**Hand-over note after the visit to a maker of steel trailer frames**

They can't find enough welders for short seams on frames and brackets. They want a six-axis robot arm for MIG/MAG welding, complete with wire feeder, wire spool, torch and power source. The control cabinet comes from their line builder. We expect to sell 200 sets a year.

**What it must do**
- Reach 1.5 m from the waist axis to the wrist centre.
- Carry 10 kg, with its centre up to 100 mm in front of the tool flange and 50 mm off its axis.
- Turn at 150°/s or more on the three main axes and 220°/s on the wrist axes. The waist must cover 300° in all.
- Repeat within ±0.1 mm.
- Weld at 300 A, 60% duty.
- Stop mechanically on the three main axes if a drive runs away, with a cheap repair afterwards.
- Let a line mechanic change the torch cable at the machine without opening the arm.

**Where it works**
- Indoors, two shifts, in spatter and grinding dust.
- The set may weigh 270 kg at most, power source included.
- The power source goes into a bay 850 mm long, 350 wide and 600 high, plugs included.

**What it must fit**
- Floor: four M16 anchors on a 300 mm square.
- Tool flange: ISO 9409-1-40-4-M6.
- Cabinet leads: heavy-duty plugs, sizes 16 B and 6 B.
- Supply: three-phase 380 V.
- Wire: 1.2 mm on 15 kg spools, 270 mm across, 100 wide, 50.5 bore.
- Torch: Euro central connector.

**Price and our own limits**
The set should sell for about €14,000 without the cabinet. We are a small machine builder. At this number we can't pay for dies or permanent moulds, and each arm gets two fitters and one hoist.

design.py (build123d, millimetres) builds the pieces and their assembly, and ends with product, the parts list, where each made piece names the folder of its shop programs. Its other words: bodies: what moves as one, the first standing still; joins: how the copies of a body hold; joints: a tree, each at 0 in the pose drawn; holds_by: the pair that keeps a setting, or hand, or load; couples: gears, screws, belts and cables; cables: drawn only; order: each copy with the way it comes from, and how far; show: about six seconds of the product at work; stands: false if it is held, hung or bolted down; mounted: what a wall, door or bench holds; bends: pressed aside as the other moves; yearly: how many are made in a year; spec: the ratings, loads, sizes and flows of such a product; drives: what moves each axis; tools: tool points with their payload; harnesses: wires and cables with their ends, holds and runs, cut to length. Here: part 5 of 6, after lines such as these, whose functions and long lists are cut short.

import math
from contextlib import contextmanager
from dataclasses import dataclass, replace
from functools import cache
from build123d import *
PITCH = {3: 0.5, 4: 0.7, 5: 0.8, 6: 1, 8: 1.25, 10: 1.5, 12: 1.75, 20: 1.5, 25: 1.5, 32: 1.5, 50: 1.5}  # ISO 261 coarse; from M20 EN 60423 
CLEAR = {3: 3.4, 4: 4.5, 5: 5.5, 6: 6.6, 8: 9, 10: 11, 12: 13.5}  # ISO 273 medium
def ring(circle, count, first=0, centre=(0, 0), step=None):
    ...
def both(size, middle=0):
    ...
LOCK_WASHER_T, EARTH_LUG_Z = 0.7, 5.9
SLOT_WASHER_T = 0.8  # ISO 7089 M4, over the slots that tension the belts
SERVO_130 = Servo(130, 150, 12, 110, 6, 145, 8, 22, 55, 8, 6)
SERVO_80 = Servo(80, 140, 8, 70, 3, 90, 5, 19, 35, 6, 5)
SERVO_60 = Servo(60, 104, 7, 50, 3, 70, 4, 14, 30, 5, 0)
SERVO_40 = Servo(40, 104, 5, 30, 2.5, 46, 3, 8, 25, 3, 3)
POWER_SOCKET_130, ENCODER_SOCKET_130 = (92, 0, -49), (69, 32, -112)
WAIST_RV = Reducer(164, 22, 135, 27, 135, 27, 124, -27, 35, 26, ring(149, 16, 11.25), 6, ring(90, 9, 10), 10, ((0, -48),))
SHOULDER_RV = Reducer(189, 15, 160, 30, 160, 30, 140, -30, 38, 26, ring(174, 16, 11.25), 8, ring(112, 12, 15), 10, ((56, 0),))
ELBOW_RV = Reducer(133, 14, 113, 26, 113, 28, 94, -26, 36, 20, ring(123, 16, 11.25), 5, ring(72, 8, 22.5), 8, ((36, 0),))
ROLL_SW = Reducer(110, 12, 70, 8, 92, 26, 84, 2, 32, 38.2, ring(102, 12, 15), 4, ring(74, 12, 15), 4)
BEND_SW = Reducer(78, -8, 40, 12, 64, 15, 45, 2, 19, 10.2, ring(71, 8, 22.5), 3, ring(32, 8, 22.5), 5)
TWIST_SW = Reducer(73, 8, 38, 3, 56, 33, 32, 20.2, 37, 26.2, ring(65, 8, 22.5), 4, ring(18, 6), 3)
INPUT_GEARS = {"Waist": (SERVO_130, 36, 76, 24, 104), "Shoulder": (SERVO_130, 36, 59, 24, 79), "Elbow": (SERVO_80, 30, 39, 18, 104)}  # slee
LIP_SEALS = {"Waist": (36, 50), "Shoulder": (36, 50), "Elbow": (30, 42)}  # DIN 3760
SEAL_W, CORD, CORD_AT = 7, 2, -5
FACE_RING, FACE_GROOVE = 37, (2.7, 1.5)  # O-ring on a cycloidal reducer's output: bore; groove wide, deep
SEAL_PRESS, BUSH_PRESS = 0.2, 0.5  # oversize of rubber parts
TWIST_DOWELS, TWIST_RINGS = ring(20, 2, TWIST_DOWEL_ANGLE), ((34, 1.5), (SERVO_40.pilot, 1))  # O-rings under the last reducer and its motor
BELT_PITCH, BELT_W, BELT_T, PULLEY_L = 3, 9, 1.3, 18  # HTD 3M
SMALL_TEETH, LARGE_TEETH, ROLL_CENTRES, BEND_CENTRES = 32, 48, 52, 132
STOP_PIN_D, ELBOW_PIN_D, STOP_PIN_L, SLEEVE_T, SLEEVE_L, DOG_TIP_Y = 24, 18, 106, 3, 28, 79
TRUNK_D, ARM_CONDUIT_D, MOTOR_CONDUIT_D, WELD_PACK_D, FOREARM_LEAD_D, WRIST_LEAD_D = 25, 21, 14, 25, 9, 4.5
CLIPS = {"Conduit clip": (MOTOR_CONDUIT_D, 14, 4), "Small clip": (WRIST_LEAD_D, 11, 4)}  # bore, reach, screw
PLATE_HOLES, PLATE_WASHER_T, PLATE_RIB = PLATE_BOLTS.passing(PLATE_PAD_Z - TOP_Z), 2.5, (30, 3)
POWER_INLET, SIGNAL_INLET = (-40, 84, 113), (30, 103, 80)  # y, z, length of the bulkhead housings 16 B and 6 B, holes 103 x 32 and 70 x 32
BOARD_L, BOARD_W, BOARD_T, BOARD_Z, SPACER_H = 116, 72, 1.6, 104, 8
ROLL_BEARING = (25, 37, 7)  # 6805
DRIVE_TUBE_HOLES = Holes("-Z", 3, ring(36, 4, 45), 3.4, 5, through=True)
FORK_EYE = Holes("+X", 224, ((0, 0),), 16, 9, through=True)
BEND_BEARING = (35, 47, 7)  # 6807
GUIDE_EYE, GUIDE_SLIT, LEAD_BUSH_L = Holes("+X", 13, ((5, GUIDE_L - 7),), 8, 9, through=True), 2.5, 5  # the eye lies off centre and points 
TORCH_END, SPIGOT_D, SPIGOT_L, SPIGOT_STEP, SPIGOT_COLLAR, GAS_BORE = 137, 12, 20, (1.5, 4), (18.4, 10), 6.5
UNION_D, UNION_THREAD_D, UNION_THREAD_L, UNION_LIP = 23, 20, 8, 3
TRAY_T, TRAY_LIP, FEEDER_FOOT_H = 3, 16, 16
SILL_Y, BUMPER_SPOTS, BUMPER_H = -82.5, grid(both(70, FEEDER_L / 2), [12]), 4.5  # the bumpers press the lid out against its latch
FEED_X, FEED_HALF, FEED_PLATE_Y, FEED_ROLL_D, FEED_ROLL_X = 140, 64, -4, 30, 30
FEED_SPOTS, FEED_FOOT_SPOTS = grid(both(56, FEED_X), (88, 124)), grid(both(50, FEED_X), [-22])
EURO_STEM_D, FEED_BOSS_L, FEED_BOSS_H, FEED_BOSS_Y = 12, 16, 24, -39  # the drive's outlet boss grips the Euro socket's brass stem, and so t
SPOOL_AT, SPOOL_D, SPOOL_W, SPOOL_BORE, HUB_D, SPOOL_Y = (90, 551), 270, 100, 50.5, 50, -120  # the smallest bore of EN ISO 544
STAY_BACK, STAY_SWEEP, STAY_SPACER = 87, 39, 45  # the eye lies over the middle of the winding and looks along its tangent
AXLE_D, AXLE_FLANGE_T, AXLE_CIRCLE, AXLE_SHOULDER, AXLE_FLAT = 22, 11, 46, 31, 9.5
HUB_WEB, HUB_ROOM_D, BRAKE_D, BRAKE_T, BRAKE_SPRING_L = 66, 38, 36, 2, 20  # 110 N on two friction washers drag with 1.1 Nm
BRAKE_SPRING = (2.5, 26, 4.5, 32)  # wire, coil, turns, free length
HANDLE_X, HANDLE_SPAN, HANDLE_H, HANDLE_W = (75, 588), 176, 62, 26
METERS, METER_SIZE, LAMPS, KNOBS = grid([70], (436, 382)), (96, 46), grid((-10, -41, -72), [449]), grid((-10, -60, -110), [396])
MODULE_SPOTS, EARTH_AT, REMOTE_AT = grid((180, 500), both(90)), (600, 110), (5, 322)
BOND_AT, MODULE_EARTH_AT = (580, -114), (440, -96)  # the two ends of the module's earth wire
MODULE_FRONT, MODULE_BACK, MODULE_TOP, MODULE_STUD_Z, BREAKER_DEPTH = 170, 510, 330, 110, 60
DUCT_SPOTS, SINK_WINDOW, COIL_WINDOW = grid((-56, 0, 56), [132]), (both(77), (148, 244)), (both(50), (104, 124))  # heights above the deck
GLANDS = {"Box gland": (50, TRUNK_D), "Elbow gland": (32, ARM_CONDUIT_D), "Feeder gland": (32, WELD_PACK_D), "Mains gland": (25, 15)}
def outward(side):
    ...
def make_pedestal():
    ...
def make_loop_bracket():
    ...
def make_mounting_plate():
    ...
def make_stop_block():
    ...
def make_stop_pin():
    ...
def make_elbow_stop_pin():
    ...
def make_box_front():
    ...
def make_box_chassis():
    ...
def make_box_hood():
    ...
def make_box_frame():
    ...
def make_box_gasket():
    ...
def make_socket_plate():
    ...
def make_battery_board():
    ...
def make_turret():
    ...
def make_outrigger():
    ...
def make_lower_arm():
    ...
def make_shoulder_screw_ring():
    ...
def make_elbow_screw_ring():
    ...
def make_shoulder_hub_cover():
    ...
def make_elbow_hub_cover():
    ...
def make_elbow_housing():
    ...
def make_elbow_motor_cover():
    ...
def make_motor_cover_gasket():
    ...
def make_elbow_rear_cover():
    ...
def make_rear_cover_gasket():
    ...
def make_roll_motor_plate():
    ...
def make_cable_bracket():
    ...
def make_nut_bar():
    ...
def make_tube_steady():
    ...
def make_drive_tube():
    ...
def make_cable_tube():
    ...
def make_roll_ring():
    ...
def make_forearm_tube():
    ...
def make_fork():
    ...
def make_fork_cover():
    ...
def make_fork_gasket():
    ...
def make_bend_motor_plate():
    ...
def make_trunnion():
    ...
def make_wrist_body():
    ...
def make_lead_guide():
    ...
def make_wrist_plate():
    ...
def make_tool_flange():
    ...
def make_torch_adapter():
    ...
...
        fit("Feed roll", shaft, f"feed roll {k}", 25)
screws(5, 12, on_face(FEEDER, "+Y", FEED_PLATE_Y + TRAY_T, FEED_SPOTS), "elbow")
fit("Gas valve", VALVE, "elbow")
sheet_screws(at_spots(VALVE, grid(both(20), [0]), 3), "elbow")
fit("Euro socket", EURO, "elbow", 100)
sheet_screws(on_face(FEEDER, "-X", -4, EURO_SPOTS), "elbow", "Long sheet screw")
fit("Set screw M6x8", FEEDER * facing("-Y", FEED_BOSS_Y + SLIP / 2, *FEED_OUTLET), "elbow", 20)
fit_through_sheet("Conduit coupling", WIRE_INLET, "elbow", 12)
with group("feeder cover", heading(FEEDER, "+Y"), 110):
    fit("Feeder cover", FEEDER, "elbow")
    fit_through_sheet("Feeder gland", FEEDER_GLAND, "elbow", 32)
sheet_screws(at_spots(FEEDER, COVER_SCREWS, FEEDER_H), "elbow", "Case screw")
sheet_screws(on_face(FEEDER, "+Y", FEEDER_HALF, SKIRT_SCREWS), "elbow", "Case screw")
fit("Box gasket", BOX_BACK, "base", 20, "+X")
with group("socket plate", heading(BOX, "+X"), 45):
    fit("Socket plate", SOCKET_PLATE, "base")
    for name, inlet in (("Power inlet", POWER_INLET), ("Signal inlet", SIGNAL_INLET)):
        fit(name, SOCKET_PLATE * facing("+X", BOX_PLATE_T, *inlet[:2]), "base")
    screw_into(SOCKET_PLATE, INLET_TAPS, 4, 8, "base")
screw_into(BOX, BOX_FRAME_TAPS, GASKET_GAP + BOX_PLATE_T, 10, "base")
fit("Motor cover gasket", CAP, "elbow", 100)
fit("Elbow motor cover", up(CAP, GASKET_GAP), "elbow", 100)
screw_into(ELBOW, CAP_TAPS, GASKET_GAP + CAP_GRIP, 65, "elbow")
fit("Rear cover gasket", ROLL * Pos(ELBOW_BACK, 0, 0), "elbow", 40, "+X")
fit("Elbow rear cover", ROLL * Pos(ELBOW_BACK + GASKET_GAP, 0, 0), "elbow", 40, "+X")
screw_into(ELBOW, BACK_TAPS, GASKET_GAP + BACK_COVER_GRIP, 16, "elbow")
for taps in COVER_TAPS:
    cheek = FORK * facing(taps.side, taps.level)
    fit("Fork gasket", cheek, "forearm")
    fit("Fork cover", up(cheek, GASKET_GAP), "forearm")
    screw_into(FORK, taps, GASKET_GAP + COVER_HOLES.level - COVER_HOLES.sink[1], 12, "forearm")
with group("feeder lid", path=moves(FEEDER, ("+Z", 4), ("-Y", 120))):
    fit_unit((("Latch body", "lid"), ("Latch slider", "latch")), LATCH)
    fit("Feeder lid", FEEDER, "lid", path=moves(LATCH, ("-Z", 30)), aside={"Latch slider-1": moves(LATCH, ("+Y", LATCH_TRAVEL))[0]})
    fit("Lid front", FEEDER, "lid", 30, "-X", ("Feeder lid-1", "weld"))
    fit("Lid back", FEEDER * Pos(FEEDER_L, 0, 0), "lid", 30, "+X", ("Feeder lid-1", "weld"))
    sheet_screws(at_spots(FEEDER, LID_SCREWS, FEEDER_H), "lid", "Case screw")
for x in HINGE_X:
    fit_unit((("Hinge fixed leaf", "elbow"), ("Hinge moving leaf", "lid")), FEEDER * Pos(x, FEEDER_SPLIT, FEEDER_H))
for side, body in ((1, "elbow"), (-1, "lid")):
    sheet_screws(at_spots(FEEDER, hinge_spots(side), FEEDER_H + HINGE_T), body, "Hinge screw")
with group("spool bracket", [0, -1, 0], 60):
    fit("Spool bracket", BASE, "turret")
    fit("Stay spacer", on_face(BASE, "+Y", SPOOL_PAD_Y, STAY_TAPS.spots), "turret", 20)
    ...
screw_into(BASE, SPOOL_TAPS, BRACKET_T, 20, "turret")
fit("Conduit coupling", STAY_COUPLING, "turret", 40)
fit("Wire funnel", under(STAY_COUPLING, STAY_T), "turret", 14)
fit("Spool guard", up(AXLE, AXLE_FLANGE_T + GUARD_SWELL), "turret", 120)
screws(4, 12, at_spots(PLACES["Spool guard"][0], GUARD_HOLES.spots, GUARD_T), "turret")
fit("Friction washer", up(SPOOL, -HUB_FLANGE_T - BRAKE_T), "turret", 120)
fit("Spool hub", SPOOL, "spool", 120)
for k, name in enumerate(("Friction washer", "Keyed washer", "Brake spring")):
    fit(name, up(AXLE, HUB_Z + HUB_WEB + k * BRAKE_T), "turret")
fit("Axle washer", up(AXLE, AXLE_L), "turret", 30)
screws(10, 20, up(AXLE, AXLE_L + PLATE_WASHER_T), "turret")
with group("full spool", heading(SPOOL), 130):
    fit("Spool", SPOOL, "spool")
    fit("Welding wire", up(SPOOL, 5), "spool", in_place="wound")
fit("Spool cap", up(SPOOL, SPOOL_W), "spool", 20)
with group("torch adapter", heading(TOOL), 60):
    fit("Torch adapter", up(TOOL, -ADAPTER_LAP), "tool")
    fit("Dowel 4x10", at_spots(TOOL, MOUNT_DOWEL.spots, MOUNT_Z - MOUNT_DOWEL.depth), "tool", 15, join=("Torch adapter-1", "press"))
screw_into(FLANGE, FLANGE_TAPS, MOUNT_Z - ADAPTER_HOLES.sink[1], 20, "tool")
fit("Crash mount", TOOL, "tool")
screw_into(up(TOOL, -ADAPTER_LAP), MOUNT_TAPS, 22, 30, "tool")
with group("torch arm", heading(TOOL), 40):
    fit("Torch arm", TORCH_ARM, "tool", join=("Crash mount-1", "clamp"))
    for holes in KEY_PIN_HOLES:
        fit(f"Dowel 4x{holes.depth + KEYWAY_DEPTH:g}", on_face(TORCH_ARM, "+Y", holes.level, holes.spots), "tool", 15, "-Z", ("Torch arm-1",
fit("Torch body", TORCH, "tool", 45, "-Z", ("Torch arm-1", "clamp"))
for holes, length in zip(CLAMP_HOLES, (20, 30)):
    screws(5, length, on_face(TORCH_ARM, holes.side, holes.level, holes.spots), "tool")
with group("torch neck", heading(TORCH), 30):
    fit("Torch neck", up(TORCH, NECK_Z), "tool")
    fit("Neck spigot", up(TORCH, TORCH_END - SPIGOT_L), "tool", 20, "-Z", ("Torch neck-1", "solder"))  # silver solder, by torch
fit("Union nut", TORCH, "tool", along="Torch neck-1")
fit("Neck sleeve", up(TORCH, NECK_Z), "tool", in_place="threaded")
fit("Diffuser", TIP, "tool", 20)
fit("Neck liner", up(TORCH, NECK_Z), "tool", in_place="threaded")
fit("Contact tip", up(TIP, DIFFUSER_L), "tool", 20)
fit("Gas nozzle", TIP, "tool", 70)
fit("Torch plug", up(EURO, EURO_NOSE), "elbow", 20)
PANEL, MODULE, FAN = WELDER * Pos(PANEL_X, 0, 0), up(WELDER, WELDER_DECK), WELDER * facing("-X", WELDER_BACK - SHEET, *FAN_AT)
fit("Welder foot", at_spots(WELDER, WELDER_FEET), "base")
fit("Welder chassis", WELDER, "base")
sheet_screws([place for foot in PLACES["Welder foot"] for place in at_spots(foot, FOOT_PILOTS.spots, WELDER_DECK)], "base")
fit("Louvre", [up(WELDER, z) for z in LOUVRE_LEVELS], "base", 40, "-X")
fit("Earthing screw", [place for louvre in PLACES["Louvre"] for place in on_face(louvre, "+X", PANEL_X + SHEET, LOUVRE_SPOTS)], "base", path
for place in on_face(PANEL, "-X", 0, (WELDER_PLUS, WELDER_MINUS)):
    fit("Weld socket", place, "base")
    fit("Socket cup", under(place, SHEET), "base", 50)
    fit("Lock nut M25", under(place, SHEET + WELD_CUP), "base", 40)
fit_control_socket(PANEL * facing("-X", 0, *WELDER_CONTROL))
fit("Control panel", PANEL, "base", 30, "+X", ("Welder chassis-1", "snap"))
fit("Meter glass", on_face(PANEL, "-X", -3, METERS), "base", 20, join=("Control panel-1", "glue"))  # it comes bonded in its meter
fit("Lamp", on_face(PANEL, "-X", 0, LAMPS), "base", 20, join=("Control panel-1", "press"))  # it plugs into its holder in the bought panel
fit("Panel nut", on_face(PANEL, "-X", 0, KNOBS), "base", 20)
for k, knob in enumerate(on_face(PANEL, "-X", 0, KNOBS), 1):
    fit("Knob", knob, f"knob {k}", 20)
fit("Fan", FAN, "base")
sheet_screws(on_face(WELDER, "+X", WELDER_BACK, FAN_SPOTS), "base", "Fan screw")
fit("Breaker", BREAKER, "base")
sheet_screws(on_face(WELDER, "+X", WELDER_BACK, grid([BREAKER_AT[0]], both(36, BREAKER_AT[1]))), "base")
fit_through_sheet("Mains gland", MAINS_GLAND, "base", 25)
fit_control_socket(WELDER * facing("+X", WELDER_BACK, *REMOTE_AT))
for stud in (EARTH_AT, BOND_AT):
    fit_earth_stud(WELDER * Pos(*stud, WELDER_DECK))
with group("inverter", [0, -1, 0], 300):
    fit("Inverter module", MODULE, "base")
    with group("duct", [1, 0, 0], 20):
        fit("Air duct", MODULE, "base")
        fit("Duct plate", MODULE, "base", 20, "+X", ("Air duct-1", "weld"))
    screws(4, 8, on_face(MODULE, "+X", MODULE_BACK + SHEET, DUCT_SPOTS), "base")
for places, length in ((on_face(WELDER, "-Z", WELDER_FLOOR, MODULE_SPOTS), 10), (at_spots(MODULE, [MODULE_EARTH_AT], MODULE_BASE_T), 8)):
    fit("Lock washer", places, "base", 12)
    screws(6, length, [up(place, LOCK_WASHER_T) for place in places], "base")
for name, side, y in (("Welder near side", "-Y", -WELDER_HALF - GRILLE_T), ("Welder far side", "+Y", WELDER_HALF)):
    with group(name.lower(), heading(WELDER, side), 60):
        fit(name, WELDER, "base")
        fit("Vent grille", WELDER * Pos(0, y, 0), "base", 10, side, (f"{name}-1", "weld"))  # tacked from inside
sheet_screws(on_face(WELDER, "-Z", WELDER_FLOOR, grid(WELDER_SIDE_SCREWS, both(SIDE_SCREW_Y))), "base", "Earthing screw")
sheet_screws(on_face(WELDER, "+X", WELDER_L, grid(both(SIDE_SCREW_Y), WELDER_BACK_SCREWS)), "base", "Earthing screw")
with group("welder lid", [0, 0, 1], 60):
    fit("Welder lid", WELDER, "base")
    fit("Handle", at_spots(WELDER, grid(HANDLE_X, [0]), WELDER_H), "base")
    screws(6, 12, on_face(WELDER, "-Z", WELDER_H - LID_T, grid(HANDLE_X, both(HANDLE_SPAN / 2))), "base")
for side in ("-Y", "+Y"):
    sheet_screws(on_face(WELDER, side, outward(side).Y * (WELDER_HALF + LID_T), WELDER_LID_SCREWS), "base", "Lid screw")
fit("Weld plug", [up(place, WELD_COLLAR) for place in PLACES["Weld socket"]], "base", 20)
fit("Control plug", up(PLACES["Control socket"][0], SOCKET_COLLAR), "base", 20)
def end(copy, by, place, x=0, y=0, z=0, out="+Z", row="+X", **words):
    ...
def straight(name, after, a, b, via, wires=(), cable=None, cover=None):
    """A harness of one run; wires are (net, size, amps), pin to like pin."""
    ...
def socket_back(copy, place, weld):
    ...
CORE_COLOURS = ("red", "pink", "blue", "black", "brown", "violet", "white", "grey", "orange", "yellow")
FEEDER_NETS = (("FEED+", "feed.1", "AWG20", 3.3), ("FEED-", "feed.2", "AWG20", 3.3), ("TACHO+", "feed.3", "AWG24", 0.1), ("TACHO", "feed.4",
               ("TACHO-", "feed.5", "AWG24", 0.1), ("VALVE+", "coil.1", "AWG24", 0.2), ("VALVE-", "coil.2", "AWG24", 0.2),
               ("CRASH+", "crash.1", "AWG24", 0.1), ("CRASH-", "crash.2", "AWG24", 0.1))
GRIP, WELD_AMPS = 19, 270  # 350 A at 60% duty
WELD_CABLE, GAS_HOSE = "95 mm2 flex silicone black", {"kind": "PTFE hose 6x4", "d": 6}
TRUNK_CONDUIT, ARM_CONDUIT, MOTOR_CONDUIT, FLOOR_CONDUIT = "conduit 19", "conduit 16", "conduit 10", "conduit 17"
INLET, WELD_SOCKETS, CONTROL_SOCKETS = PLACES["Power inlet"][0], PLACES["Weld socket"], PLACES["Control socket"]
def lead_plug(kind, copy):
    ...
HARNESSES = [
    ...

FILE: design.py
    straight("Control", "@inverter", end("Inverter module-1", "Micro-Fit 2x5", MODULE, MODULE_FRONT, 0, 70, "-X", "+Y"), socket_back("Control socket-1", CONTROL_SOCKETS[0], False),
             [120], [(net, f"{size} {colour}", amps) for (net, _, size, amps), colour in zip(FEEDER_NETS, CORE_COLOURS)]),
    straight("Remote", "@inverter", end("Inverter module-1", "JST XH 5", WELDER, MODULE_BACK, *REMOTE_AT, "+X", "+Y"), socket_back("Control socket-2", CONTROL_SOCKETS[1], False),
             [125], [(net, f"AWG24 {colour}", 0.1) for net, colour in zip(("CAN_H", "CAN_L", "CAN_0V", "CRASH+", "CRASH-"), CORE_COLOURS)]),
    *[straight(f"Output {pole}", "@inverter", end("Inverter module-1", "ring M10", MODULE, *stud, MODULE_STUD_Z, "-X", "+Z"), socket_back(f"Weld socket-{k}", WELD_SOCKETS[k - 1], True),
               [150], [(f"WELD{sign}", WELD_CABLE, WELD_AMPS)]) for pole, sign, k, stud in zip(("plus", "minus"), "+-", (1, 2), MODULE_STUDS[::-1])],
    straight("Work lead", "Control plug-1", lead_plug("Weld", 2), {"by": "open", "at": [265, 170, 32], "out": [0.6, -0.8, 0]},
             [718, [610, -20, 70], [380, 70, 40]], [("WELD-", WELD_CABLE, WELD_AMPS)], cover=FLOOR_CONDUIT),
]


# ================================================================ parts list
ORANGE, RED, BLACK, GREY, MOTOR_GREY, SPOOL_GREY = "#ee2f14 paint", "#dc1016 paint", "#262626 paint", "#585856 paint", "#484846 paint", "#505050 plastic"
MOTORS = {frame: f"AC servo motor, {frame} frame, 220 V {rating}, 3000 rpm (5000 at most), with 24 V brake and absolute encoder"
          for frame, rating in ((130, "2 kW 6.4 Nm"), (80, "750 W 2.4 Nm"), (60, "200 W 0.64 Nm"), (40, "100 W 0.32 Nm"))}
MOTORS[40] += ", shaft seal and flying leads"
GEARS = {"Waist": "cycloidal reducer size 42, 105:1, 412 Nm, with main bearings, output seal, and input gear with a ground 36 mm seal land", "Shoulder": "cycloidal reducer size 80, 129:1, 784 Nm, with main bearings",
         "Elbow": "cycloidal reducer size 25, 126:1, 245 Nm, with main bearings", "Roll": "hollow strain wave reducer size 25, 50:1, 39 Nm, with crossed roller bearing, and lip seals on input and output",
         "Bend": "flat strain wave reducer size 20, 80:1, 24 Nm, sealed, with input shaft and crossed roller bearing", "Twist": "strain wave reducer size 14, 80:1, 10 Nm, with crossed roller bearing"}
FEED_UNIT = "four-roll wire drive, insulated from its mounting, with wire guides, outlet clamp, worm gearbox, 24 V 80 W motor and encoder"
SPOOL_HUB, WIRE_SPOOL = "spool hub 50 with drag brake", "spool D270 of 1.2 mm welding wire, 15 kg"
PANEL_UNIT = "welder control panel 15 V 3 W with two meters, three lamps and three potentiometers"
WELD_SOCKET = "insulated welding panel socket 95-120, 400 A, keyed"


def made(folder, material, finish, *threads):
    return {"folder": folder, "material": material, "finish": finish, **({"threads": list(threads)} if threads else {})}


def bought(name, finish, grams, *threads, material="steel"):
    return {"bought": name, "finish": finish, "material": material, "grams": grams, **({"threads": list(threads)} if threads else {})}


def thread(d, pitch, start, side, length, male=False):
    return {"male": male, "d": d, "pitch": pitch, "from": list(start), "to": list(Vector(start) + outward(side) * length)}


def shaft_thread(m):
    return thread(m.end_screw, PITCH[m.end_screw], (0, 0, m.shaft_l), "-Z", 3 * m.end_screw)


def output_threads(r):
    return [thread(r.output_screw, PITCH[r.output_screw], (u, v, r.face), "-Z", output_depth(r)) for u, v in r.output_spots]


def pulley(teeth, bore):
    return bought(f"timing pulley HTD {teeth}-3M-9, bore {bore}", "aluminium", teeth, thread(4, 0.7, (bore / 2 + 6, 0, PULLEY_L - 3), "-X", 6), material="aluminium 6061-T6")


def gland(size, bore, kind="split gland"):
    return bought(f"{kind} M{size}x1.5 for {bore} mm", "black plastic", size, thread(size, 1.5, (0, 0, 0), "-Z", 8, male=True), material="PA6")


def hose_clamp(bore):
    return bought(f"two-part hose clamp DIN 3015-1, group 3, for {bore} mm", "black plastic", 20, material="PP")


def lock_nut(size):
    return bought(f"lock nut M{size}x1.5", "brass", size // 4, thread(size, 1.5, (0, 0, 0), "+Z", 4), material="brass C360")


WELD_THREAD, CONTROL_THREAD = (thread(13, 2, (0, 0, z), "-Z", SOCKET_COLLAR) for z in (WELD_COLLAR, SOCKET_COLLAR))
PLUG_THREAD, UNION_THREAD = thread(13, 2, (0, 0, 0), "-Z", 12, male=True), thread(12, 1.5, (0, 0, 0), "-Z", 12, male=True)
PIECES = {
    "Pedestal": made("pedestal", "cast iron", BLACK),
    "Mounting plate": made("mounting_plate", "cast iron", BLACK),
    "Stop block": made("stop_block", "alloy steel 42CrMo4", "zinc steel"),  # quenched and tempered bar: 300 MPa while the stop pin bends
    "Box chassis": made("box_chassis", "steel DC01", GREY),
    "Box front": made("box_front", "steel DC01", GREY),
    "Box hood": made("box_hood", "steel DC01", GREY),
    "Battery board": made("battery_board", "FR4", "green plastic"),
    "Turret": made("turret", "ductile iron", ORANGE),
    "Lower arm": made("lower_arm", "aluminium A356", ORANGE),
    "Shoulder hub cover": made("shoulder_hub_cover", "aluminium 6061-T6", ORANGE),
    "Elbow hub cover": made("elbow_hub_cover", "aluminium 6061-T6", ORANGE),
    "Elbow housing": made("elbow_housing", "aluminium A356", ORANGE),
    "Elbow motor cover": made("elbow_motor_cover", "aluminium A356", ORANGE),
    "Elbow rear cover": made("elbow_rear_cover", "aluminium A356", ORANGE),
    "Roll motor plate": made("roll_motor_plate", "aluminium 6061-T6", "aluminium"),
    "Drive tube": made("drive_tube", "steel C45", "blackened steel"),
    "Cable tube": made("cable_tube", "acetal (POM)", "white plastic"),
    "Roll ring": made("roll_ring", "aluminium 6061-T6", ORANGE),
    "Forearm tube": made("forearm_tube", "aluminium A356", ORANGE),
    "Fork": made("fork", "aluminium A356", ORANGE),
    "Fork cover": made("fork_cover", "aluminium A356", ORANGE),
    "Fork gasket": made("fork_gasket", "rubber NBR", "black rubber"),
    "Bend motor plate": made("bend_motor_plate", "mild steel S235", "zinc steel"),
    "Trunnion": made("trunnion", "steel C45", "blackened steel"),
    "Wrist body": made("wrist_body", "aluminium A356", ORANGE),
    "Wrist plate": made("wrist_plate", "aluminium 6061-T6", ORANGE),
    "Tool flange": made("tool_flange", "alloy steel 42CrMo4", "blackened steel"),
    "Torch adapter": made("torch_adapter", "aluminium 6061-T6", BLACK),
    "Torch arm": made("torch_arm", "aluminium 6061-T6", BLACK),
    "Torch neck": made("torch_neck", "copper", "copper"),
    "Feeder tray": made("feeder_tray", "steel DC01", RED),
    "Feeder chassis": made("feeder_chassis", "steel DC01", BLACK),
    "Feeder cover": made("feeder_cover", "steel DC01", BLACK),
    "Feeder lid": made("feeder_lid", "steel DC01", RED),
    "Lid front": made("lid_front", "steel DC01", RED),
    "Lid back": made("lid_back", "steel DC01", RED),
    "Feed bracket": made("feed_bracket", "steel DC01", "zinc steel"),
    "Spool bracket": made("spool_bracket", "mild steel S235", BLACK),
    "Conduit stay": made("conduit_stay", "mild steel S235", BLACK),
    "Spool guard": made("spool_guard", "PC", "clear"),
    "Welder chassis": made("welder_chassis", "steel DC01", BLACK),
    "Welder near side": made("welder_near_side", "steel DC01", RED),
    "Welder far side": made("welder_far_side", "steel DC01", RED),
    "Vent grille": made("vent_grille", "steel DC01", RED),
    "Welder lid": made("welder_lid", "steel DC01", BLACK),
    "Louvre": made("louvre", "steel DC01", RED),
    "Welder foot": made("welder_foot", "mild steel S235", BLACK),
    "Cable bracket": made("cable_bracket", "steel DC01", "zinc steel"),
    "Stop pin": made("stop_pin", "mild steel S235", "zinc steel"),
    "Outrigger": made("outrigger", "mild steel S235", BLACK),
    "Nut bar": made("nut_bar", "mild steel S235", "zinc steel"),
    "Tube steady": made("tube_steady", "steel DC01", "zinc steel"),
    "Neck spigot": made("neck_spigot", "brass C360", "brass"),
    "Air duct": made("air_duct", "steel DC01", "zinc steel"),
    "Loop bracket": made("loop_bracket", "mild steel S235", BLACK),
    "Box frame": made("box_frame", "mild steel S235", GREY),
    "Socket plate": made("socket_plate", "steel DC01", GREY),
    "Box gasket": made("box_gasket", "rubber NBR", "black rubber"),
    "Motor cover gasket": made("motor_cover_gasket", "rubber NBR", "black rubber"),
    "Rear cover gasket": made("rear_cover_gasket", "rubber NBR", "black rubber"),
    "Shoulder screw ring": made("shoulder_screw_ring", "structural steel S355", "blackened steel"),
    "Elbow screw ring": made("elbow_screw_ring", "structural steel S355", "blackened steel"),
    "Elbow stop pin": made("elbow_stop_pin", "mild steel S235", "zinc steel"),
    "Lead guide": made("lead_guide", "aluminium 6061-T6", "aluminium"),
    "Duct plate": made("duct_plate", "steel DC01", "zinc steel"),
    "Servo 130": bought(MOTORS[130], MOTOR_GREY, 6000, thread(20, 1, POWER_SOCKET_130, "+X", 8, male=True)),
    "Servo 130 rotor": bought(MOTORS[130], "steel", 1900, shaft_thread(SERVO_130)),
    "Servo 80": bought(MOTORS[80], MOTOR_GREY, 2400),
    "Servo 80 rotor": bought(MOTORS[80], "steel", 700, shaft_thread(SERVO_80)),
    "Servo 60": bought(MOTORS[60], MOTOR_GREY, 1000),
    "Servo 60 rotor": bought(MOTORS[60], "steel", 280),
    "Servo 40": bought(MOTORS[40], MOTOR_GREY, 560),
    "Servo 40 rotor": bought(MOTORS[40], "steel", 110, shaft_thread(SERVO_40)),
    "Waist reducer case": bought(GEARS["Waist"], ORANGE, 2200),
    "Waist reducer carrier": bought(GEARS["Waist"], "steel", 3900, *output_threads(WAIST_RV)),
    "Waist input gear": bought(GEARS["Waist"], "steel", 350),
    "Waist O-ring": {"bought": f"ORING {o_ring_bore(WAIST_RV):g}x{CORD}", "material": "rubber NBR"},
    "Waist seal": bought("radial shaft seal DIN 3760 A {}x{}x7 NBR".format(*LIP_SEALS["Waist"]), "black rubber", 10, material="rubber NBR"),
    "Shoulder reducer case": bought(GEARS["Shoulder"], "steel", 3300),
    "Shoulder reducer carrier": bought(GEARS["Shoulder"], "steel", 5700, *output_threads(SHOULDER_RV)),
    "Shoulder input gear": bought(GEARS["Shoulder"], "steel", 300),
    "Shoulder O-ring": {"bought": f"ORING {o_ring_bore(SHOULDER_RV):g}x{CORD}", "material": "rubber NBR"},
    "Shoulder seal": bought("radial shaft seal DIN 3760 A {}x{}x7 NBR".format(*LIP_SEALS["Shoulder"]), "black rubber", 10, material="rubber NBR"),
    "Elbow reducer case": bought(GEARS["Elbow"], "steel", 1500),
    "Elbow reducer carrier": bought(GEARS["Elbow"], "steel", 2200, *output_threads(ELBOW_RV)),
    "Elbow input gear": bought(GEARS["Elbow"], "steel", 220),
    "Elbow O-ring": {"bought": f"ORING {o_ring_bore(ELBOW_RV):g}x{CORD}", "material": "rubber NBR"},
    "Elbow seal": bought("radial shaft seal DIN 3760 A {}x{}x7 NBR".format(*LIP_SEALS["Elbow"]), "black rubber", 10, material="rubber NBR"),
    "Roll reducer case": bought(GEARS["Roll"], "steel", 620),
    "Roll flexspline": bought(GEARS["Roll"], "steel", 600, *output_threads(ROLL_SW)),
    "Roll wave generator": bought(GEARS["Roll"], "steel", 220, *[thread(3, 0.5, (u, v, ROLL_INPUT_Z), "+Z", 7) for u, v in DRIVE_TUBE_HOLES.spots]),
    "Bend reducer case": bought(GEARS["Bend"], "steel", 440),
    "Bend flexspline": bought(GEARS["Bend"], "steel", 200, *output_threads(BEND_SW)),
    "Bend wave generator": bought(GEARS["Bend"], "steel", 20),
    "Twist reducer case": bought(GEARS["Twist"], "steel", 380),
    "Twist flexspline": bought(GEARS["Twist"], "steel", 100, *output_threads(TWIST_SW)),
    "Twist wave generator": bought(GEARS["Twist"], "steel", 40),
    "Motor pulley": pulley(SMALL_TEETH, SERVO_60.shaft),
    "Roll pulley": pulley(LARGE_TEETH, ROLL_BEARING[0]),
    "Bend pulley": pulley(SMALL_TEETH, 10),
    "Roll belt": bought("toothed belt HTD 225-3M-9", "black rubber", 6, material="rubber CR"),
    "Bend belt": bought("toothed belt HTD 360-3M-9", "black rubber", 9, material="rubber CR"),
    "Roll bearing outer ring": {"bought": "BEARING 6805"},
    "Roll bearing inner ring": {"bought": "BEARING 6805"},
    "Bend bearing outer ring": bought("ball bearing 6807-2RS 35x47x7", "steel", 19),
    "Bend bearing inner ring": bought("ball bearing 6807-2RS 35x47x7", "steel", 10),
    "Twist O-ring": {"bought": "ORING {}x{}".format(*TWIST_RINGS[0]), "material": "rubber NBR"},
    "Motor O-ring": {"bought": "ORING {}x{}".format(*TWIST_RINGS[1]), "material": "rubber NBR"},
    "Stop buffer": bought("polyurethane buffer sleeve 24x30x28", "black rubber", 8, material="TPU"),
    "Elbow stop buffer": bought("polyurethane buffer sleeve 18x24x28", "black rubber", 6, material="TPU"),
    "Wrist bush": bought("slit cable bush 9x16x9", "black rubber", 1.5, material="rubber NBR"),
    "Lead bush": bought(f"slit cable bush {WRIST_LEAD_D}x{GUIDE_EYE.d}x{LEAD_BUSH_L}", "black rubber", 0.3, material="rubber NBR"),
    "Trunk clamp": hose_clamp(TRUNK_D),
    "Conduit clamp": hose_clamp(ARM_CONDUIT_D),
    "Pack clamp": hose_clamp(WELD_PACK_D),
    "Clamp plate": bought("cover plate DIN 3015-1, group 3", "zinc steel", 32),
    "Conduit clip": bought(f"cushioned P-clip DIN 3016 {MOTOR_CONDUIT_D}", "black rubber", 8),
    "Small clip": bought(f"nylon P-clip {WRIST_LEAD_D}", "white plastic", 1, material="PA6"),
    "Motor plug": bought("angled servo power plug, 6 pins, 20 A", MOTOR_GREY, 90, thread(20, 1, (0, 0, 0), "+Z", 8), material="zinc"),
    "Power inlet": bought("heavy-duty bulkhead socket 16 B, 40 crimp contacts 16 A 500 V, two levers, flange gasket", GREY, 300, material="aluminium A380"),
    "Signal inlet": bought("heavy-duty bulkhead socket 6 B, 24 crimp contacts 10 A 250 V, with levers and flange gasket", GREY, 190, material="aluminium A380"),
    "Weld socket": bought(WELD_SOCKET, "#a01410 plastic", 190, thread(25, 1.5, (0, 0, -5), "-Z", 11, male=True), WELD_THREAD, material="PA6-GF30 V0"),
    "Socket cup": bought(WELD_SOCKET, "#a01410 plastic", 8, material="PA6-GF30 V0"),
    "Control socket": bought("circular flange socket M23, 10 pins, 5 A", "chrome", 55, CONTROL_THREAD, material="zinc"),
    "Weld plug": bought("welding cable plug 95-120, twist lock, 400 A", "black plastic", 110, PLUG_THREAD, material="brass C360"),
    "Control plug": bought("circular cable plug, 10 pins, screw lock", "black plastic", 45, PLUG_THREAD, material="zinc"),
    "Wire funnel": bought("ceramic wire inlet funnel M12", "black plastic", 20, thread(12, 1.5, (0, 0, 0), "+Z", 7), material="ceramic"),
    "Conduit coupling": bought("insulated wire conduit coupling M12", "black plastic", 8, UNION_THREAD, material="PA6-GF30"),
    "Box gland": gland(*GLANDS["Box gland"]),
    "Elbow gland": gland(*GLANDS["Elbow gland"]),
    "Feeder gland": gland(*GLANDS["Feeder gland"]),
    "Mains gland": gland(*GLANDS["Mains gland"], "cable gland"),
    "Lock nut M12": lock_nut(12),
    "Lock nut M25": lock_nut(25),
    "Lock nut M32": lock_nut(32),
    "Lock nut M50": bought("split lock nut M50x1.5", "black plastic", 6, thread(50, 1.5, (0, 0, 0), "+Z", 5), material="PA6"),
    "Crash mount": bought("insulated sprung torch collision sensor, break contact 24 V", BLACK, 480, material="aluminium 6061-T6"),
    "Torch body": bought("insulated torch body of a 350 A MIG cable assembly", "black plastic", 150, thread(UNION_THREAD_D, 1, (0, 0, TORCH_END), "-Z", UNION_THREAD_L, male=True), material="brass C360"),
    "Union nut": bought("insulated knurled union nut M20x1 for a torch neck", "black plastic", 18, thread(UNION_THREAD_D, 1, (0, 0, UNION_Z[0]), "+Z", UNION_THREAD_L + 0.5), material="brass C360"),
    "Torch plug": bought("Euro central plug of a 350 A MIG cable assembly", "#333333 plastic", 240, thread(40, 2, (0, 0, 0), "-Z", 9), material="PA6-GF30"),
    "Diffuser": bought("gas diffuser and tip holder M6", "brass", 22, thread(NECK_THREAD, 1, (0, 0, 0), "-Z", 10, male=True), thread(14, 1, (0, 0, 0), "+Z", 12, male=True),
                       thread(6, 1, (0, 0, DIFFUSER_L), "-Z", 9), material="brass C360"),
    "Neck sleeve": bought("insulating silicone sleeve 16x18, 250 C", "black rubber", 12, material="silicone"),
    "Neck liner": {**bought("spiral wire liner 1.6x4 for 1.2 mm welding wire", "steel", 16, material="spring steel"), "flexible": True},
    "Contact tip": bought("contact tip M6 for 1.2 mm wire", "copper", 10, thread(6, 1, (0, 0, 0), "-Z", 7, male=True), material="copper"),
    "Gas nozzle": bought("insulated gas nozzle 13", BLACK, 45, thread(14, 1, (0, 0, 0), "+Z", 12), material="copper"),
    "Feeder foot": bought("stand-off insulator 20x16, two M6 inserts", "black plastic", 14, thread(6, 1, (0, 0, 0), "+Z", 7), thread(6, 1, (0, 0, FEEDER_FOOT_H), "-Z", 7), material="PBT-GF30"),
    "Euro socket": bought(f"Euro central socket with insulating flange and {EURO_STEM_D} mm brass stem, 400 A", "#333333 plastic", 380, thread(40, 2, (0, 0, EURO_NOSE), "-Z", 10, male=True), material="PA6-GF30"),
    "Feed drive": bought(FEED_UNIT, MOTOR_GREY, 2300, *[thread(5, 0.8, (x, FEED_PLATE_Y, z), "-Y", 10) for x, z in FEED_SPOTS],
                         thread(6, 1, (FEED_OUTLET[0], FEED_BOSS_Y, FEED_OUTLET[1]), "+Y", 8), material="aluminium A380"),
    "Feed pinion": bought(FEED_UNIT, "steel", 35),
    "Feed roll": bought(FEED_UNIT, "steel", 70),
    "Gas valve": bought("gas solenoid valve 24 V 5 W", "black plastic", 130, material="PA6-GF30"),
    "Hinge fixed leaf": bought("surface hinge 40x36", BLACK, 14, material="zinc"),
    "Hinge moving leaf": bought("surface hinge 40x36", BLACK, 14, material="zinc"),
    "Latch body": bought("snap-in flush slide latch with spring", "black plastic", 8, material="PC-ABS"),
    "Latch slider": bought("snap-in flush slide latch with spring", "black plastic", 3, material="PC-ABS"),
    "Friction washer": bought(SPOOL_HUB, "#6b5a45 plastic", 2, material="phenolic"),
    "Keyed washer": bought(SPOOL_HUB, "zinc steel", 10),
    "Brake spring": bought("compression spring, wire {}, mean diameter {}, {} turns, free length {}, ends closed and ground".format(*BRAKE_SPRING), "steel", 13, material="spring steel"),
    "Axle washer": bought("large washer ISO 7093 10.5x30x2.5", "zinc steel", 12),
    "Stay spacer": bought(f"spacer sleeve 6.6x16x{STAY_SPACER}", "blackened steel", 59),
    "Lid bumper": bought(f"self-adhesive rubber bumper 10x{BUMPER_H}", "black rubber", 0.5, material="rubber NBR"),
    "Spool axle": bought(SPOOL_HUB, "zinc steel", 540, thread(10, 1.5, (0, 0, AXLE_L), "-Z", 22),
                         *[thread(d, PITCH[d], (u, v, 0), "+Z", AXLE_FLANGE_T) for d, spots in ((6, ring(AXLE_CIRCLE, 4)), (4, GUARD_HOLES.spots)) for u, v in spots]),
    "Spool hub": bought(SPOOL_HUB, "black plastic", 220, thread(48, 3, (0, 0, SPOOL_W - 1), "+Z", 10, male=True), material="PA6"),
    "Spool cap": bought(SPOOL_HUB, SPOOL_GREY, 30, thread(48, 3, (0, 0, 0), "+Z", 10), material="PA6"),
    "Spool": bought(WIRE_SPOOL, SPOOL_GREY, 650, material="PS"),
    "Welding wire": bought(WIRE_SPOOL, "blackened steel", 15000),
    "Handle": bought("bridge handle 176, M6 inserts", "#262626 plastic", 130, *[thread(6, 1, (0, y, 0), "+Z", 14) for y in both(HANDLE_SPAN / 2)], material="PA6-GF30"),
    "Inverter module": bought("MIG/MAG inverter power module, 3 x 380 V 14 kW, 30-350 A at 60%, with thermal cut-out", "aluminium", 32000,
                              *[thread(6, 1, (x, y, 0), "+Z", 8) for x, y in (*MODULE_SPOTS, MODULE_EARTH_AT)], *[thread(4, 0.7, (MODULE_BACK, y, z), "-X", 8) for y, z in DUCT_SPOTS]),
    "Fan": bought("axial fan 172 mm 24 V 24 W, round frame 51 deep", "black plastic", 800, material="PBT-GF30 V0"),
    "Breaker": bought("three-pole circuit breaker and main switch 400 V D25", "light grey plastic", 380, material="PA6 V0"),
    "Control panel": bought(PANEL_UNIT, "#262626 plastic", 520, *[thread(9, 0.75, (0, y, z), "-X", 4, male=True) for y, z in KNOBS], material="ABS V0"),
    "Panel nut": bought("potentiometer nut M9x0.75", "zinc steel", 1.2, thread(9, 0.75, (0, 0, 0), "+Z", 2.5)),
    "Meter glass": bought(PANEL_UNIT, "#3a2424 plastic", 5, material="acrylic"),
    "Lamp": bought(PANEL_UNIT, "#6fbf5a plastic", 2, material="PC"),
    "Knob": bought(PANEL_UNIT, "#4d4252 plastic", 9, material="ABS"),
    "Board spacer": {"bought": "STANDOFF M3x8"},
    "Face O-ring": {"bought": f"ORING {FACE_RING}x{CORD}", "material": "rubber NBR"},
    "Earth stud": {"bought": "ISO4762 M6x20", "finish": "zinc steel"},
    "Lock washer": bought("serrated lock washer DIN 6798 A 6.4", "zinc steel", 0.35),
    "Lock washer M5": bought("serrated lock washer DIN 6798 A 5.3", "zinc steel", 0.3),
    "Washer M4": {"bought": "ISO7089 M4"},
    "Washer M12": {"bought": "ISO7089 M12", "finish": "blackened steel"},
    "Nut M6": {"bought": "ISO4032 M6"},
    "Dowel 6x16": {"bought": "ISO2338 6x16"},
    "Dowel 6x12": {"bought": "ISO2338 6x12"},
    "Dowel 4x12": {"bought": "ISO2338 4x12"},
    "Dowel 4x10": {"bought": "ISO2338 4x10"},
    "Dowel 3x10": {"bought": "ISO2338 3x10"},
    "Grease plug": {"bought": "ISO4026 M6x8", "finish": "blackened steel"},  # set in thread sealant
    "Blanking screw": {"bought": "ISO4026 M6x8", "finish": "blackened steel"},
    "Set screw M4x6": {"bought": "ISO4026 M4x6"},
    "Set screw M6x8": {"bought": "ISO4026 M6x8"},
    "Sheet screw": {"bought": "TAPPING 4.2x9.5"},
    "Earthing screw": bought("tapping screw ST4.2x9.5, serrated under the head to cut through paint", "zinc steel", 1.6, thread(4.2, -1.4, (0, 0, 0), "-Z", 9.5, male=True)),
    "Lid screw": bought("tapping screw ST4.8x13, serrated under the head to cut through paint", "zinc steel", 2.6, thread(4.8, -1.6, (0, 0, 0), "-Z", 13, male=True)),
    "Socket screw": {"bought": "TAPPING 2.9x9.5"},
    "Long sheet screw": {"bought": "TAPPING 4.2x13"},
    "Fan screw": {"bought": "TAPPING 4.8x13"},
    "Case screw": {"bought": "TAPPING 2.9x6.5", "finish": "copper"},
    "Hinge screw": {"bought": "TAPPING 2.9x9.5", "finish": "blackened steel"},

    **{name: {"bought": "ISO4762 " + name.split()[1], "finish": "blackened steel"} for name in PLACES if name.startswith("Screw")},
}

if __name__ == "__main__":
    assembly = Compound(children=[
        *[at * make_pedestal() for at in PLACES["Pedestal"]],  # Pedestal
        *[at * make_mounting_plate() for at in PLACES["Mounting plate"]],  # Mounting plate
        *[at * make_stop_block() for at in PLACES["Stop block"]],  # Stop block
        *[at * make_box_chassis() for at in PLACES["Box chassis"]],  # Box chassis
        *[at * make_box_front() for at in PLACES["Box front"]],  # Box front
        *[at * make_box_hood() for at in PLACES["Box hood"]],  # Box hood
        *[at * make_battery_board() for at in PLACES["Battery board"]],  # Battery board
        *[at * make_turret() for at in PLACES["Turret"]],  # Turret
        *[at * make_lower_arm() for at in PLACES["Lower arm"]],  # Lower arm
        *[at * make_shoulder_hub_cover() for at in PLACES["Shoulder hub cover"]],  # Shoulder hub cover
        *[at * make_elbow_hub_cover() for at in PLACES["Elbow hub cover"]],  # Elbow hub cover
        *[at * make_elbow_housing() for at in PLACES["Elbow housing"]],  # Elbow housing
        *[at * make_elbow_motor_cover() for at in PLACES["Elbow motor cover"]],  # Elbow motor cover
        *[at * make_elbow_rear_cover() for at in PLACES["Elbow rear cover"]],  # Elbow rear cover
        *[at * make_roll_motor_plate() for at in PLACES["Roll motor plate"]],  # Roll motor plate
        *[at * make_drive_tube() for at in PLACES["Drive tube"]],  # Drive tube
        *[at * make_cable_tube() for at in PLACES["Cable tube"]],  # Cable tube
        *[at * make_roll_ring() for at in PLACES["Roll ring"]],  # Roll ring
        *[at * make_forearm_tube() for at in PLACES["Forearm tube"]],  # Forearm tube
        *[at * make_fork() for at in PLACES["Fork"]],  # Fork
        *[at * make_fork_cover() for at in PLACES["Fork cover"]],  # Fork cover
        *[at * make_fork_gasket() for at in PLACES["Fork gasket"]],  # Fork gasket
        *[at * make_bend_motor_plate() for at in PLACES["Bend motor plate"]],  # Bend motor plate
        *[at * make_trunnion() for at in PLACES["Trunnion"]],  # Trunnion
        *[at * make_wrist_body() for at in PLACES["Wrist body"]],  # Wrist body
        *[at * make_wrist_plate() for at in PLACES["Wrist plate"]],  # Wrist plate
        *[at * make_tool_flange() for at in PLACES["Tool flange"]],  # Tool flange
        *[at * make_torch_adapter() for at in PLACES["Torch adapter"]],  # Torch adapter
        *[at * make_torch_arm() for at in PLACES["Torch arm"]],  # Torch arm
        *[at * make_torch_neck() for at in PLACES["Torch neck"]],  # Torch neck
        *[at * make_feeder_tray() for at in PLACES["Feeder tray"]],  # Feeder tray
        *[at * make_feeder_chassis() for at in PLACES["Feeder chassis"]],  # Feeder chassis
        *[at * make_feeder_cover() for at in PLACES["Feeder cover"]],  # Feeder cover
        *[at * make_feeder_lid() for at in PLACES["Feeder lid"]],  # Feeder lid
        *[at * make_lid_front() for at in PLACES["Lid front"]],  # Lid front
        *[at * make_lid_back() for at in PLACES["Lid back"]],  # Lid back
        *[at * make_feed_bracket() for at in PLACES["Feed bracket"]],  # Feed bracket
        *[at * make_spool_bracket() for at in PLACES["Spool bracket"]],  # Spool bracket
        *[at * make_conduit_stay() for at in PLACES["Conduit stay"]],  # Conduit stay
        *[at * make_spool_guard() for at in PLACES["Spool guard"]],  # Spool guard
        *[at * make_welder_chassis() for at in PLACES["Welder chassis"]],  # Welder chassis
        *[at * make_welder_near_side() for at in PLACES["Welder near side"]],  # Welder near side
        *[at * make_welder_far_side() for at in PLACES["Welder far side"]],  # Welder far side
        *[at * make_vent_grille() for at in PLACES["Vent grille"]],  # Vent grille
        *[at * make_welder_lid() for at in PLACES["Welder lid"]],  # Welder lid
        *[at * make_louvre() for at in PLACES["Louvre"]],  # Louvre
        *[at * make_welder_foot() for at in PLACES["Welder foot"]],  # Welder foot
        *[at * make_cable_bracket() for at in PLACES["Cable bracket"]],  # Cable bracket
        *[at * make_stop_pin() for at in PLACES["Stop pin"]],  # Stop pin
        *[at * make_outrigger() for at in PLACES["Outrigger"]],  # Outrigger
        *[at * make_nut_bar() for at in PLACES["Nut bar"]],  # Nut bar
        *[at * make_tube_steady() for at in PLACES["Tube steady"]],  # Tube steady
        *[at * make_neck_spigot() for at in PLACES["Neck spigot"]],  # Neck spigot
        *[at * make_air_duct() for at in PLACES["Air duct"]],  # Air duct
        *[at * make_loop_bracket() for at in PLACES["Loop bracket"]],  # Loop bracket
        *[at * make_box_frame() for at in PLACES["Box frame"]],  # Box frame
        *[at * make_socket_plate() for at in PLACES["Socket plate"]],  # Socket plate
        *[at * make_box_gasket() for at in PLACES["Box gasket"]],  # Box gasket
        *[at * make_motor_cover_gasket() for at in PLACES["Motor cover gasket"]],  # Motor cover gasket
        *[at * make_rear_cover_gasket() for at in PLACES["Rear cover gasket"]],  # Rear cover gasket
        *[at * make_shoulder_screw_ring() for at in PLACES["Shoulder screw ring"]],  # Shoulder screw ring
        *[at * make_elbow_screw_ring() for at in PLACES["Elbow screw ring"]],  # Elbow screw ring
        *[at * make_elbow_stop_pin() for at in PLACES["Elbow stop pin"]],  # Elbow stop pin
        *[at * make_lead_guide() for at in PLACES["Lead guide"]],  # Lead guide
        *[at * make_duct_plate() for at in PLACES["Duct plate"]],  # Duct plate
        *[at * make_servo(SERVO_130) for at in PLACES["Servo 130"]],  # Servo 130
        *[at * make_rotor(SERVO_130) for at in PLACES["Servo 130 rotor"]],  # Servo 130 rotor
        *[at * make_servo(SERVO_80) for at in PLACES["Servo 80"]],  # Servo 80
        *[at * make_rotor(SERVO_80) for at in PLACES["Servo 80 rotor"]],  # Servo 80 rotor
        *[at * make_servo(SERVO_60) for at in PLACES["Servo 60"]],  # Servo 60
        *[at * make_rotor(SERVO_60) for at in PLACES["Servo 60 rotor"]],  # Servo 60 rotor
        *[at * make_servo(SERVO_40) for at in PLACES["Servo 40"]],  # Servo 40
        *[at * make_rotor(SERVO_40) for at in PLACES["Servo 40 rotor"]],  # Servo 40 rotor
        *[at * make_reducer_case(WAIST_RV) for at in PLACES["Waist reducer case"]],  # Waist reducer case
        *[at * make_reducer_output(WAIST_RV) for at in PLACES["Waist reducer carrier"]],  # Waist reducer carrier
        *[at * make_input_gear(*INPUT_GEARS["Waist"]) for at in PLACES["Waist input gear"]],  # Waist input gear
        *[at * make_o_ring(o_ring_bore(WAIST_RV)) for at in PLACES["Waist O-ring"]],  # Waist O-ring
        *[at * make_lip_seal(*LIP_SEALS["Waist"]) for at in PLACES["Waist seal"]],  # Waist seal
        *[at * make_reducer_case(SHOULDER_RV) for at in PLACES["Shoulder reducer case"]],  # Shoulder reducer case
        *[at * make_reducer_output(SHOULDER_RV) for at in PLACES["Shoulder reducer carrier"]],  # Shoulder reducer carrier
        *[at * make_input_gear(*INPUT_GEARS["Shoulder"]) for at in PLACES["Shoulder input gear"]],  # Shoulder input gear
        *[at * make_o_ring(o_ring_bore(SHOULDER_RV)) for at in PLACES["Shoulder O-ring"]],  # Shoulder O-ring
        *[at * make_lip_seal(*LIP_SEALS["Shoulder"]) for at in PLACES["Shoulder seal"]],  # Shoulder seal
        *[at * make_reducer_case(ELBOW_RV) for at in PLACES["Elbow reducer case"]],  # Elbow reducer case
        *[at * make_reducer_output(ELBOW_RV) for at in PLACES["Elbow reducer carrier"]],  # Elbow reducer carrier
        *[at * make_input_gear(*INPUT_GEARS["Elbow"]) for at in PLACES["Elbow input gear"]],  # Elbow input gear
        *[at * make_o_ring(o_ring_bore(ELBOW_RV)) for at in PLACES["Elbow O-ring"]],  # Elbow O-ring
        *[at * make_lip_seal(*LIP_SEALS["Elbow"]) for at in PLACES["Elbow seal"]],  # Elbow seal
        *[at * make_reducer_case(ROLL_SW) for at in PLACES["Roll reducer case"]],  # Roll reducer case
        *[at * make_reducer_output(ROLL_SW) for at in PLACES["Roll flexspline"]],  # Roll flexspline
        *[at * make_roll_wave_generator() for at in PLACES["Roll wave generator"]],  # Roll wave generator
        *[at * make_reducer_case(BEND_SW) for at in PLACES["Bend reducer case"]],  # Bend reducer case
        *[at * make_reducer_output(BEND_SW) for at in PLACES["Bend flexspline"]],  # Bend flexspline
        *[at * make_bend_wave_generator() for at in PLACES["Bend wave generator"]],  # Bend wave generator
        *[at * make_reducer_case(TWIST_SW) for at in PLACES["Twist reducer case"]],  # Twist reducer case
        *[at * make_reducer_output(TWIST_SW) for at in PLACES["Twist flexspline"]],  # Twist flexspline
        *[at * make_twist_wave_generator() for at in PLACES["Twist wave generator"]],  # Twist wave generator
        *[at * make_pulley(SMALL_TEETH, SERVO_60.shaft) for at in PLACES["Motor pulley"]],  # Motor pulley
        *[at * make_pulley(LARGE_TEETH, ROLL_BEARING[0]) for at in PLACES["Roll pulley"]],  # Roll pulley
        *[at * make_pulley(SMALL_TEETH, 10) for at in PLACES["Bend pulley"]],  # Bend pulley
        *[at * make_belt(LARGE_TEETH, ROLL_CENTRES) for at in PLACES["Roll belt"]],  # Roll belt
        *[at * make_belt(SMALL_TEETH, BEND_CENTRES) for at in PLACES["Bend belt"]],  # Bend belt
        *[at * make_outer_ring(*ROLL_BEARING) for at in PLACES["Roll bearing outer ring"]],  # Roll bearing outer ring
        *[at * make_inner_ring(*ROLL_BEARING) for at in PLACES["Roll bearing inner ring"]],  # Roll bearing inner ring
        *[at * make_outer_ring(*BEND_BEARING) for at in PLACES["Bend bearing outer ring"]],  # Bend bearing outer ring
        *[at * make_inner_ring(*BEND_BEARING) for at in PLACES["Bend bearing inner ring"]],  # Bend bearing inner ring
        *[at * make_o_ring(*TWIST_RINGS[0]) for at in PLACES["Twist O-ring"]],  # Twist O-ring
        *[at * make_o_ring(*TWIST_RINGS[1]) for at in PLACES["Motor O-ring"]],  # Motor O-ring
        *[at * make_ring(STOP_PIN_D, STOP_PIN_D + 2 * SLEEVE_T, SLEEVE_L) for at in PLACES["Stop buffer"]],  # Stop buffer
        *[at * make_ring(ELBOW_PIN_D, ELBOW_PIN_D + 2 * SLEEVE_T, SLEEVE_L) for at in PLACES["Elbow stop buffer"]],  # Elbow stop buffer
        *[at * make_ring(FOREARM_LEAD_D, FORK_EYE.d + BUSH_PRESS, FORK_EYE.depth, 0.5) for at in PLACES["Wrist bush"]],  # Wrist bush
        *[at * make_ring(WRIST_LEAD_D, GUIDE_EYE.d + BUSH_PRESS, LEAD_BUSH_L, 0.5) for at in PLACES["Lead bush"]],  # Lead bush
        *[at * make_hose_clamp(TRUNK_D) for at in PLACES["Trunk clamp"]],  # Trunk clamp
        *[at * make_hose_clamp(ARM_CONDUIT_D) for at in PLACES["Conduit clamp"]],  # Conduit clamp
        *[at * make_hose_clamp(WELD_PACK_D) for at in PLACES["Pack clamp"]],  # Pack clamp
        *[at * make_clamp_plate() for at in PLACES["Clamp plate"]],  # Clamp plate
        *[at * make_p_clip(*CLIPS["Conduit clip"]) for at in PLACES["Conduit clip"]],  # Conduit clip
        *[at * make_p_clip(*CLIPS["Small clip"]) for at in PLACES["Small clip"]],  # Small clip
        *[at * make_motor_plug() for at in PLACES["Motor plug"]],  # Motor plug
        *[at * make_inlet(POWER_INLET[2]) for at in PLACES["Power inlet"]],  # Power inlet
        *[at * make_inlet(SIGNAL_INLET[2]) for at in PLACES["Signal inlet"]],  # Signal inlet
        *[at * make_weld_socket() for at in PLACES["Weld socket"]],  # Weld socket
        *[at * make_socket_cup() for at in PLACES["Socket cup"]],  # Socket cup
        *[at * make_control_socket() for at in PLACES["Control socket"]],  # Control socket
        *[at * make_lead_plug(32, 23) for at in PLACES["Weld plug"]],  # Weld plug
        *[at * make_lead_plug(25, 22) for at in PLACES["Control plug"]],  # Control plug
        *[at * make_bulkhead_union() for at in PLACES["Conduit coupling"]],  # Conduit coupling
        *[at * make_wire_funnel() for at in PLACES["Wire funnel"]],  # Wire funnel
        *[at * make_gland(*GLANDS["Box gland"]) for at in PLACES["Box gland"]],  # Box gland
        *[at * make_gland(*GLANDS["Elbow gland"]) for at in PLACES["Elbow gland"]],  # Elbow gland
        *[at * make_gland(*GLANDS["Feeder gland"]) for at in PLACES["Feeder gland"]],  # Feeder gland
        *[at * make_gland(*GLANDS["Mains gland"]) for at in PLACES["Mains gland"]],  # Mains gland
        *[at * make_nut(12, 15, 4) for at in PLACES["Lock nut M12"]],  # Lock nut M12
        *[at * make_nut(25, 30, 4) for at in PLACES["Lock nut M25"]],  # Lock nut M25
        *[at * make_nut(32, 36, 4) for at in PLACES["Lock nut M32"]],  # Lock nut M32
        *[at * make_nut(50, 57, 5) for at in PLACES["Lock nut M50"]],  # Lock nut M50
        *[at * make_crash_mount() for at in PLACES["Crash mount"]],  # Crash mount
        *[at * make_torch_body() for at in PLACES["Torch body"]],  # Torch body
        *[at * make_union_nut() for at in PLACES["Union nut"]],  # Union nut
        *[at * make_torch_plug() for at in PLACES["Torch plug"]],  # Torch plug
        *[at * make_diffuser() for at in PLACES["Diffuser"]],  # Diffuser
        *[at * make_neck_liner() for at in PLACES["Neck liner"]],  # Neck liner
        *[at * make_neck_sleeve() for at in PLACES["Neck sleeve"]],  # Neck sleeve
        *[at * make_contact_tip() for at in PLACES["Contact tip"]],  # Contact tip
        *[at * make_gas_nozzle() for at in PLACES["Gas nozzle"]],  # Gas nozzle
        *[at * make_feeder_foot() for at in PLACES["Feeder foot"]],  # Feeder foot
        *[at * make_euro_socket() for at in PLACES["Euro socket"]],  # Euro socket
        *[at * make_feed_drive() for at in PLACES["Feed drive"]],  # Feed drive
        *[at * make_feed_pinion() for at in PLACES["Feed pinion"]],  # Feed pinion
        *[at * make_feed_roll() for at in PLACES["Feed roll"]],  # Feed roll
        *[at * make_gas_valve() for at in PLACES["Gas valve"]],  # Gas valve
        *[at * make_hinge_leaf(1) for at in PLACES["Hinge fixed leaf"]],  # Hinge fixed leaf
        *[at * make_hinge_leaf(-1) for at in PLACES["Hinge moving leaf"]],  # Hinge moving leaf
        *[at * make_latch_body() for at in PLACES["Latch body"]],  # Latch body
        *[at * make_latch_slider() for at in PLACES["Latch slider"]],  # Latch slider
        *[at * make_ring(AXLE_D + 0.2, BRAKE_D, BRAKE_T) for at in PLACES["Friction washer"]],  # Friction washer
        *[at * make_keyed_washer() for at in PLACES["Keyed washer"]],  # Keyed washer
        *[at * make_brake_spring() for at in PLACES["Brake spring"]],  # Brake spring
        *[at * make_ring(10.5, 30, PLATE_WASHER_T) for at in PLACES["Axle washer"]],  # Axle washer
        *[at * make_ring(CLEAR[6], 16, STAY_SPACER) for at in PLACES["Stay spacer"]],  # Stay spacer
        *[at * make_ring(0, 10, BUMPER_H, 1) for at in PLACES["Lid bumper"]],  # Lid bumper
        *[at * make_spool_axle() for at in PLACES["Spool axle"]],  # Spool axle
        *[at * make_spool_hub() for at in PLACES["Spool hub"]],  # Spool hub
        *[at * make_spool_cap() for at in PLACES["Spool cap"]],  # Spool cap
        *[at * make_spool() for at in PLACES["Spool"]],  # Spool
        *[at * make_ring(150, 250, SPOOL_W - 12) for at in PLACES["Welding wire"]],  # Welding wire
        *[at * make_handle() for at in PLACES["Handle"]],  # Handle
        *[at * make_inverter_module() for at in PLACES["Inverter module"]],  # Inverter module
        *[at * make_fan() for at in PLACES["Fan"]],  # Fan
        *[at * make_breaker() for at in PLACES["Breaker"]],  # Breaker
        *[at * make_control_panel() for at in PLACES["Control panel"]],  # Control panel
        *[at * make_meter_glass() for at in PLACES["Meter glass"]],  # Meter glass
        *[at * make_lamp() for at in PLACES["Lamp"]],  # Lamp
        *[at * make_knob() for at in PLACES["Knob"]],  # Knob
        *[at * make_nut(9, 12, 2.5) for at in PLACES["Panel nut"]],  # Panel nut
        *[at * make_ring(3, 4.2, SPACER_H) for at in PLACES["Board spacer"]],  # Board spacer
        *[at * make_o_ring(FACE_RING) for at in PLACES["Face O-ring"]],  # Face O-ring
        *[at * make_earth_stud() for at in PLACES["Earth stud"]],  # Earth stud
        *[at * make_ring(6.4, 11, LOCK_WASHER_T) for at in PLACES["Lock washer"]],  # Lock washer
        *[at * make_ring(5.3, 10, LOCK_WASHER_T) for at in PLACES["Lock washer M5"]],  # Lock washer M5
        *[at * make_ring(4.3, 9, SLOT_WASHER_T) for at in PLACES["Washer M4"]],  # Washer M4
        *[at * make_ring(13, 24, PLATE_WASHER_T) for at in PLACES["Washer M12"]],  # Washer M12
        *[at * make_nut(6, 10, 5.2) for at in PLACES["Nut M6"]],  # Nut M6

        *[at * make_ring(0, 6, 16, 0.5) for at in PLACES["Dowel 6x16"]],  # Dowel 6x16
        *[at * make_ring(0, 6, 12, 0.5) for at in PLACES["Dowel 6x12"]],  # Dowel 6x12
        *[at * make_ring(0, 4, 12, 0.5) for at in PLACES["Dowel 4x12"]],  # Dowel 4x12
        *[at * make_ring(0, 4, 10, 0.4) for at in PLACES["Dowel 4x10"]],  # Dowel 4x10
        *[at * make_ring(0, 3, 10, 0.3) for at in PLACES["Dowel 3x10"]],  # Dowel 3x10
        *[at * make_set_screw(6, 8) for at in PLACES["Grease plug"]],  # Grease plug
        *[at * make_set_screw(6, 8) for at in PLACES["Blanking screw"]],  # Blanking screw
        *[at * make_set_screw(4, 6) for at in PLACES["Set screw M4x6"]],  # Set screw M4x6
        *[at * make_set_screw(6, 8) for at in PLACES["Set screw M6x8"]],  # Set screw M6x8
        *[at * make_tapping_screw(4.2, 9.5) for at in PLACES["Sheet screw"]],  # Sheet screw
        *[at * make_tapping_screw(4.2, 9.5) for at in PLACES["Earthing screw"]],  # Earthing screw
        *[at * make_tapping_screw(4.8, 13) for at in PLACES["Lid screw"]],  # Lid screw
        *[at * make_tapping_screw(2.9, 9.5) for at in PLACES["Socket screw"]],  # Socket screw
        *[at * make_tapping_screw(4.2, 13) for at in PLACES["Long sheet screw"]],  # Long sheet screw
        *[at * make_tapping_screw(4.8, 13) for at in PLACES["Fan screw"]],  # Fan screw
        *[at * make_tapping_screw(2.9, 6.5) for at in PLACES["Case screw"]],  # Case screw
        *[at * make_tapping_screw(2.9, 9.5) for at in PLACES["Hinge screw"]],  # Hinge screw
        *[at * make_cap_screw(3, 6) for at in PLACES["Screw M3x6"]],  # Screw M3x6
        *[at * make_cap_screw(3, 10) for at in PLACES["Screw M3x10"]],  # Screw M3x10
        *[at * make_cap_screw(3, 12) for at in PLACES["Screw M3x12"]],  # Screw M3x12
        *[at * make_cap_screw(3, 16) for at in PLACES["Screw M3x16"]],  # Screw M3x16
        *[at * make_cap_screw(4, 8) for at in PLACES["Screw M4x8"]],  # Screw M4x8
        *[at * make_cap_screw(4, 12) for at in PLACES["Screw M4x12"]],  # Screw M4x12
        *[at * make_cap_screw(4, 16) for at in PLACES["Screw M4x16"]],  # Screw M4x16
        *[at * make_cap_screw(4, 20) for at in PLACES["Screw M4x20"]],  # Screw M4x20
        *[at * make_cap_screw(4, 30) for at in PLACES["Screw M4x30"]],  # Screw M4x30
        *[at * make_cap_screw(5, 12) for at in PLACES["Screw M5x12"]],  # Screw M5x12
        *[at * make_cap_screw(5, 16) for at in PLACES["Screw M5x16"]],  # Screw M5x16
        *[at * make_cap_screw(5, 20) for at in PLACES["Screw M5x20"]],  # Screw M5x20
        *[at * make_cap_screw(5, 25) for at in PLACES["Screw M5x25"]],  # Screw M5x25
        *[at * make_cap_screw(5, 30) for at in PLACES["Screw M5x30"]],  # Screw M5x30
        *[at * make_cap_screw(5, 65) for at in PLACES["Screw M5x65"]],  # Screw M5x65
        *[at * make_cap_screw(5, 80) for at in PLACES["Screw M5x80"]],  # Screw M5x80
        *[at * make_cap_screw(6, 8) for at in PLACES["Screw M6x8"]],  # Screw M6x8
        *[at * make_cap_screw(6, 10) for at in PLACES["Screw M6x10"]],  # Screw M6x10
        *[at * make_cap_screw(6, 12) for at in PLACES["Screw M6x12"]],  # Screw M6x12
        *[at * make_cap_screw(6, 16) for at in PLACES["Screw M6x16"]],  # Screw M6x16
        *[at * make_cap_screw(6, 20) for at in PLACES["Screw M6x20"]],  # Screw M6x20
        *[at * make_cap_screw(6, 35) for at in PLACES["Screw M6x35"]],  # Screw M6x35
        *[at * make_cap_screw(6, 60) for at in PLACES["Screw M6x60"]],  # Screw M6x60
        *[at * make_cap_screw(6, 80) for at in PLACES["Screw M6x80"]],  # Screw M6x80
        *[at * make_cap_screw(6, 90) for at in PLACES["Screw M6x90"]],  # Screw M6x90
        *[at * make_cap_screw(8, 20) for at in PLACES["Screw M8x20"]],  # Screw M8x20
        *[at * make_cap_screw(8, 25) for at in PLACES["Screw M8x25"]],  # Screw M8x25
        *[at * make_cap_screw(8, 30) for at in PLACES["Screw M8x30"]],  # Screw M8x30
        *[at * make_cap_screw(10, 20) for at in PLACES["Screw M10x20"]],  # Screw M10x20
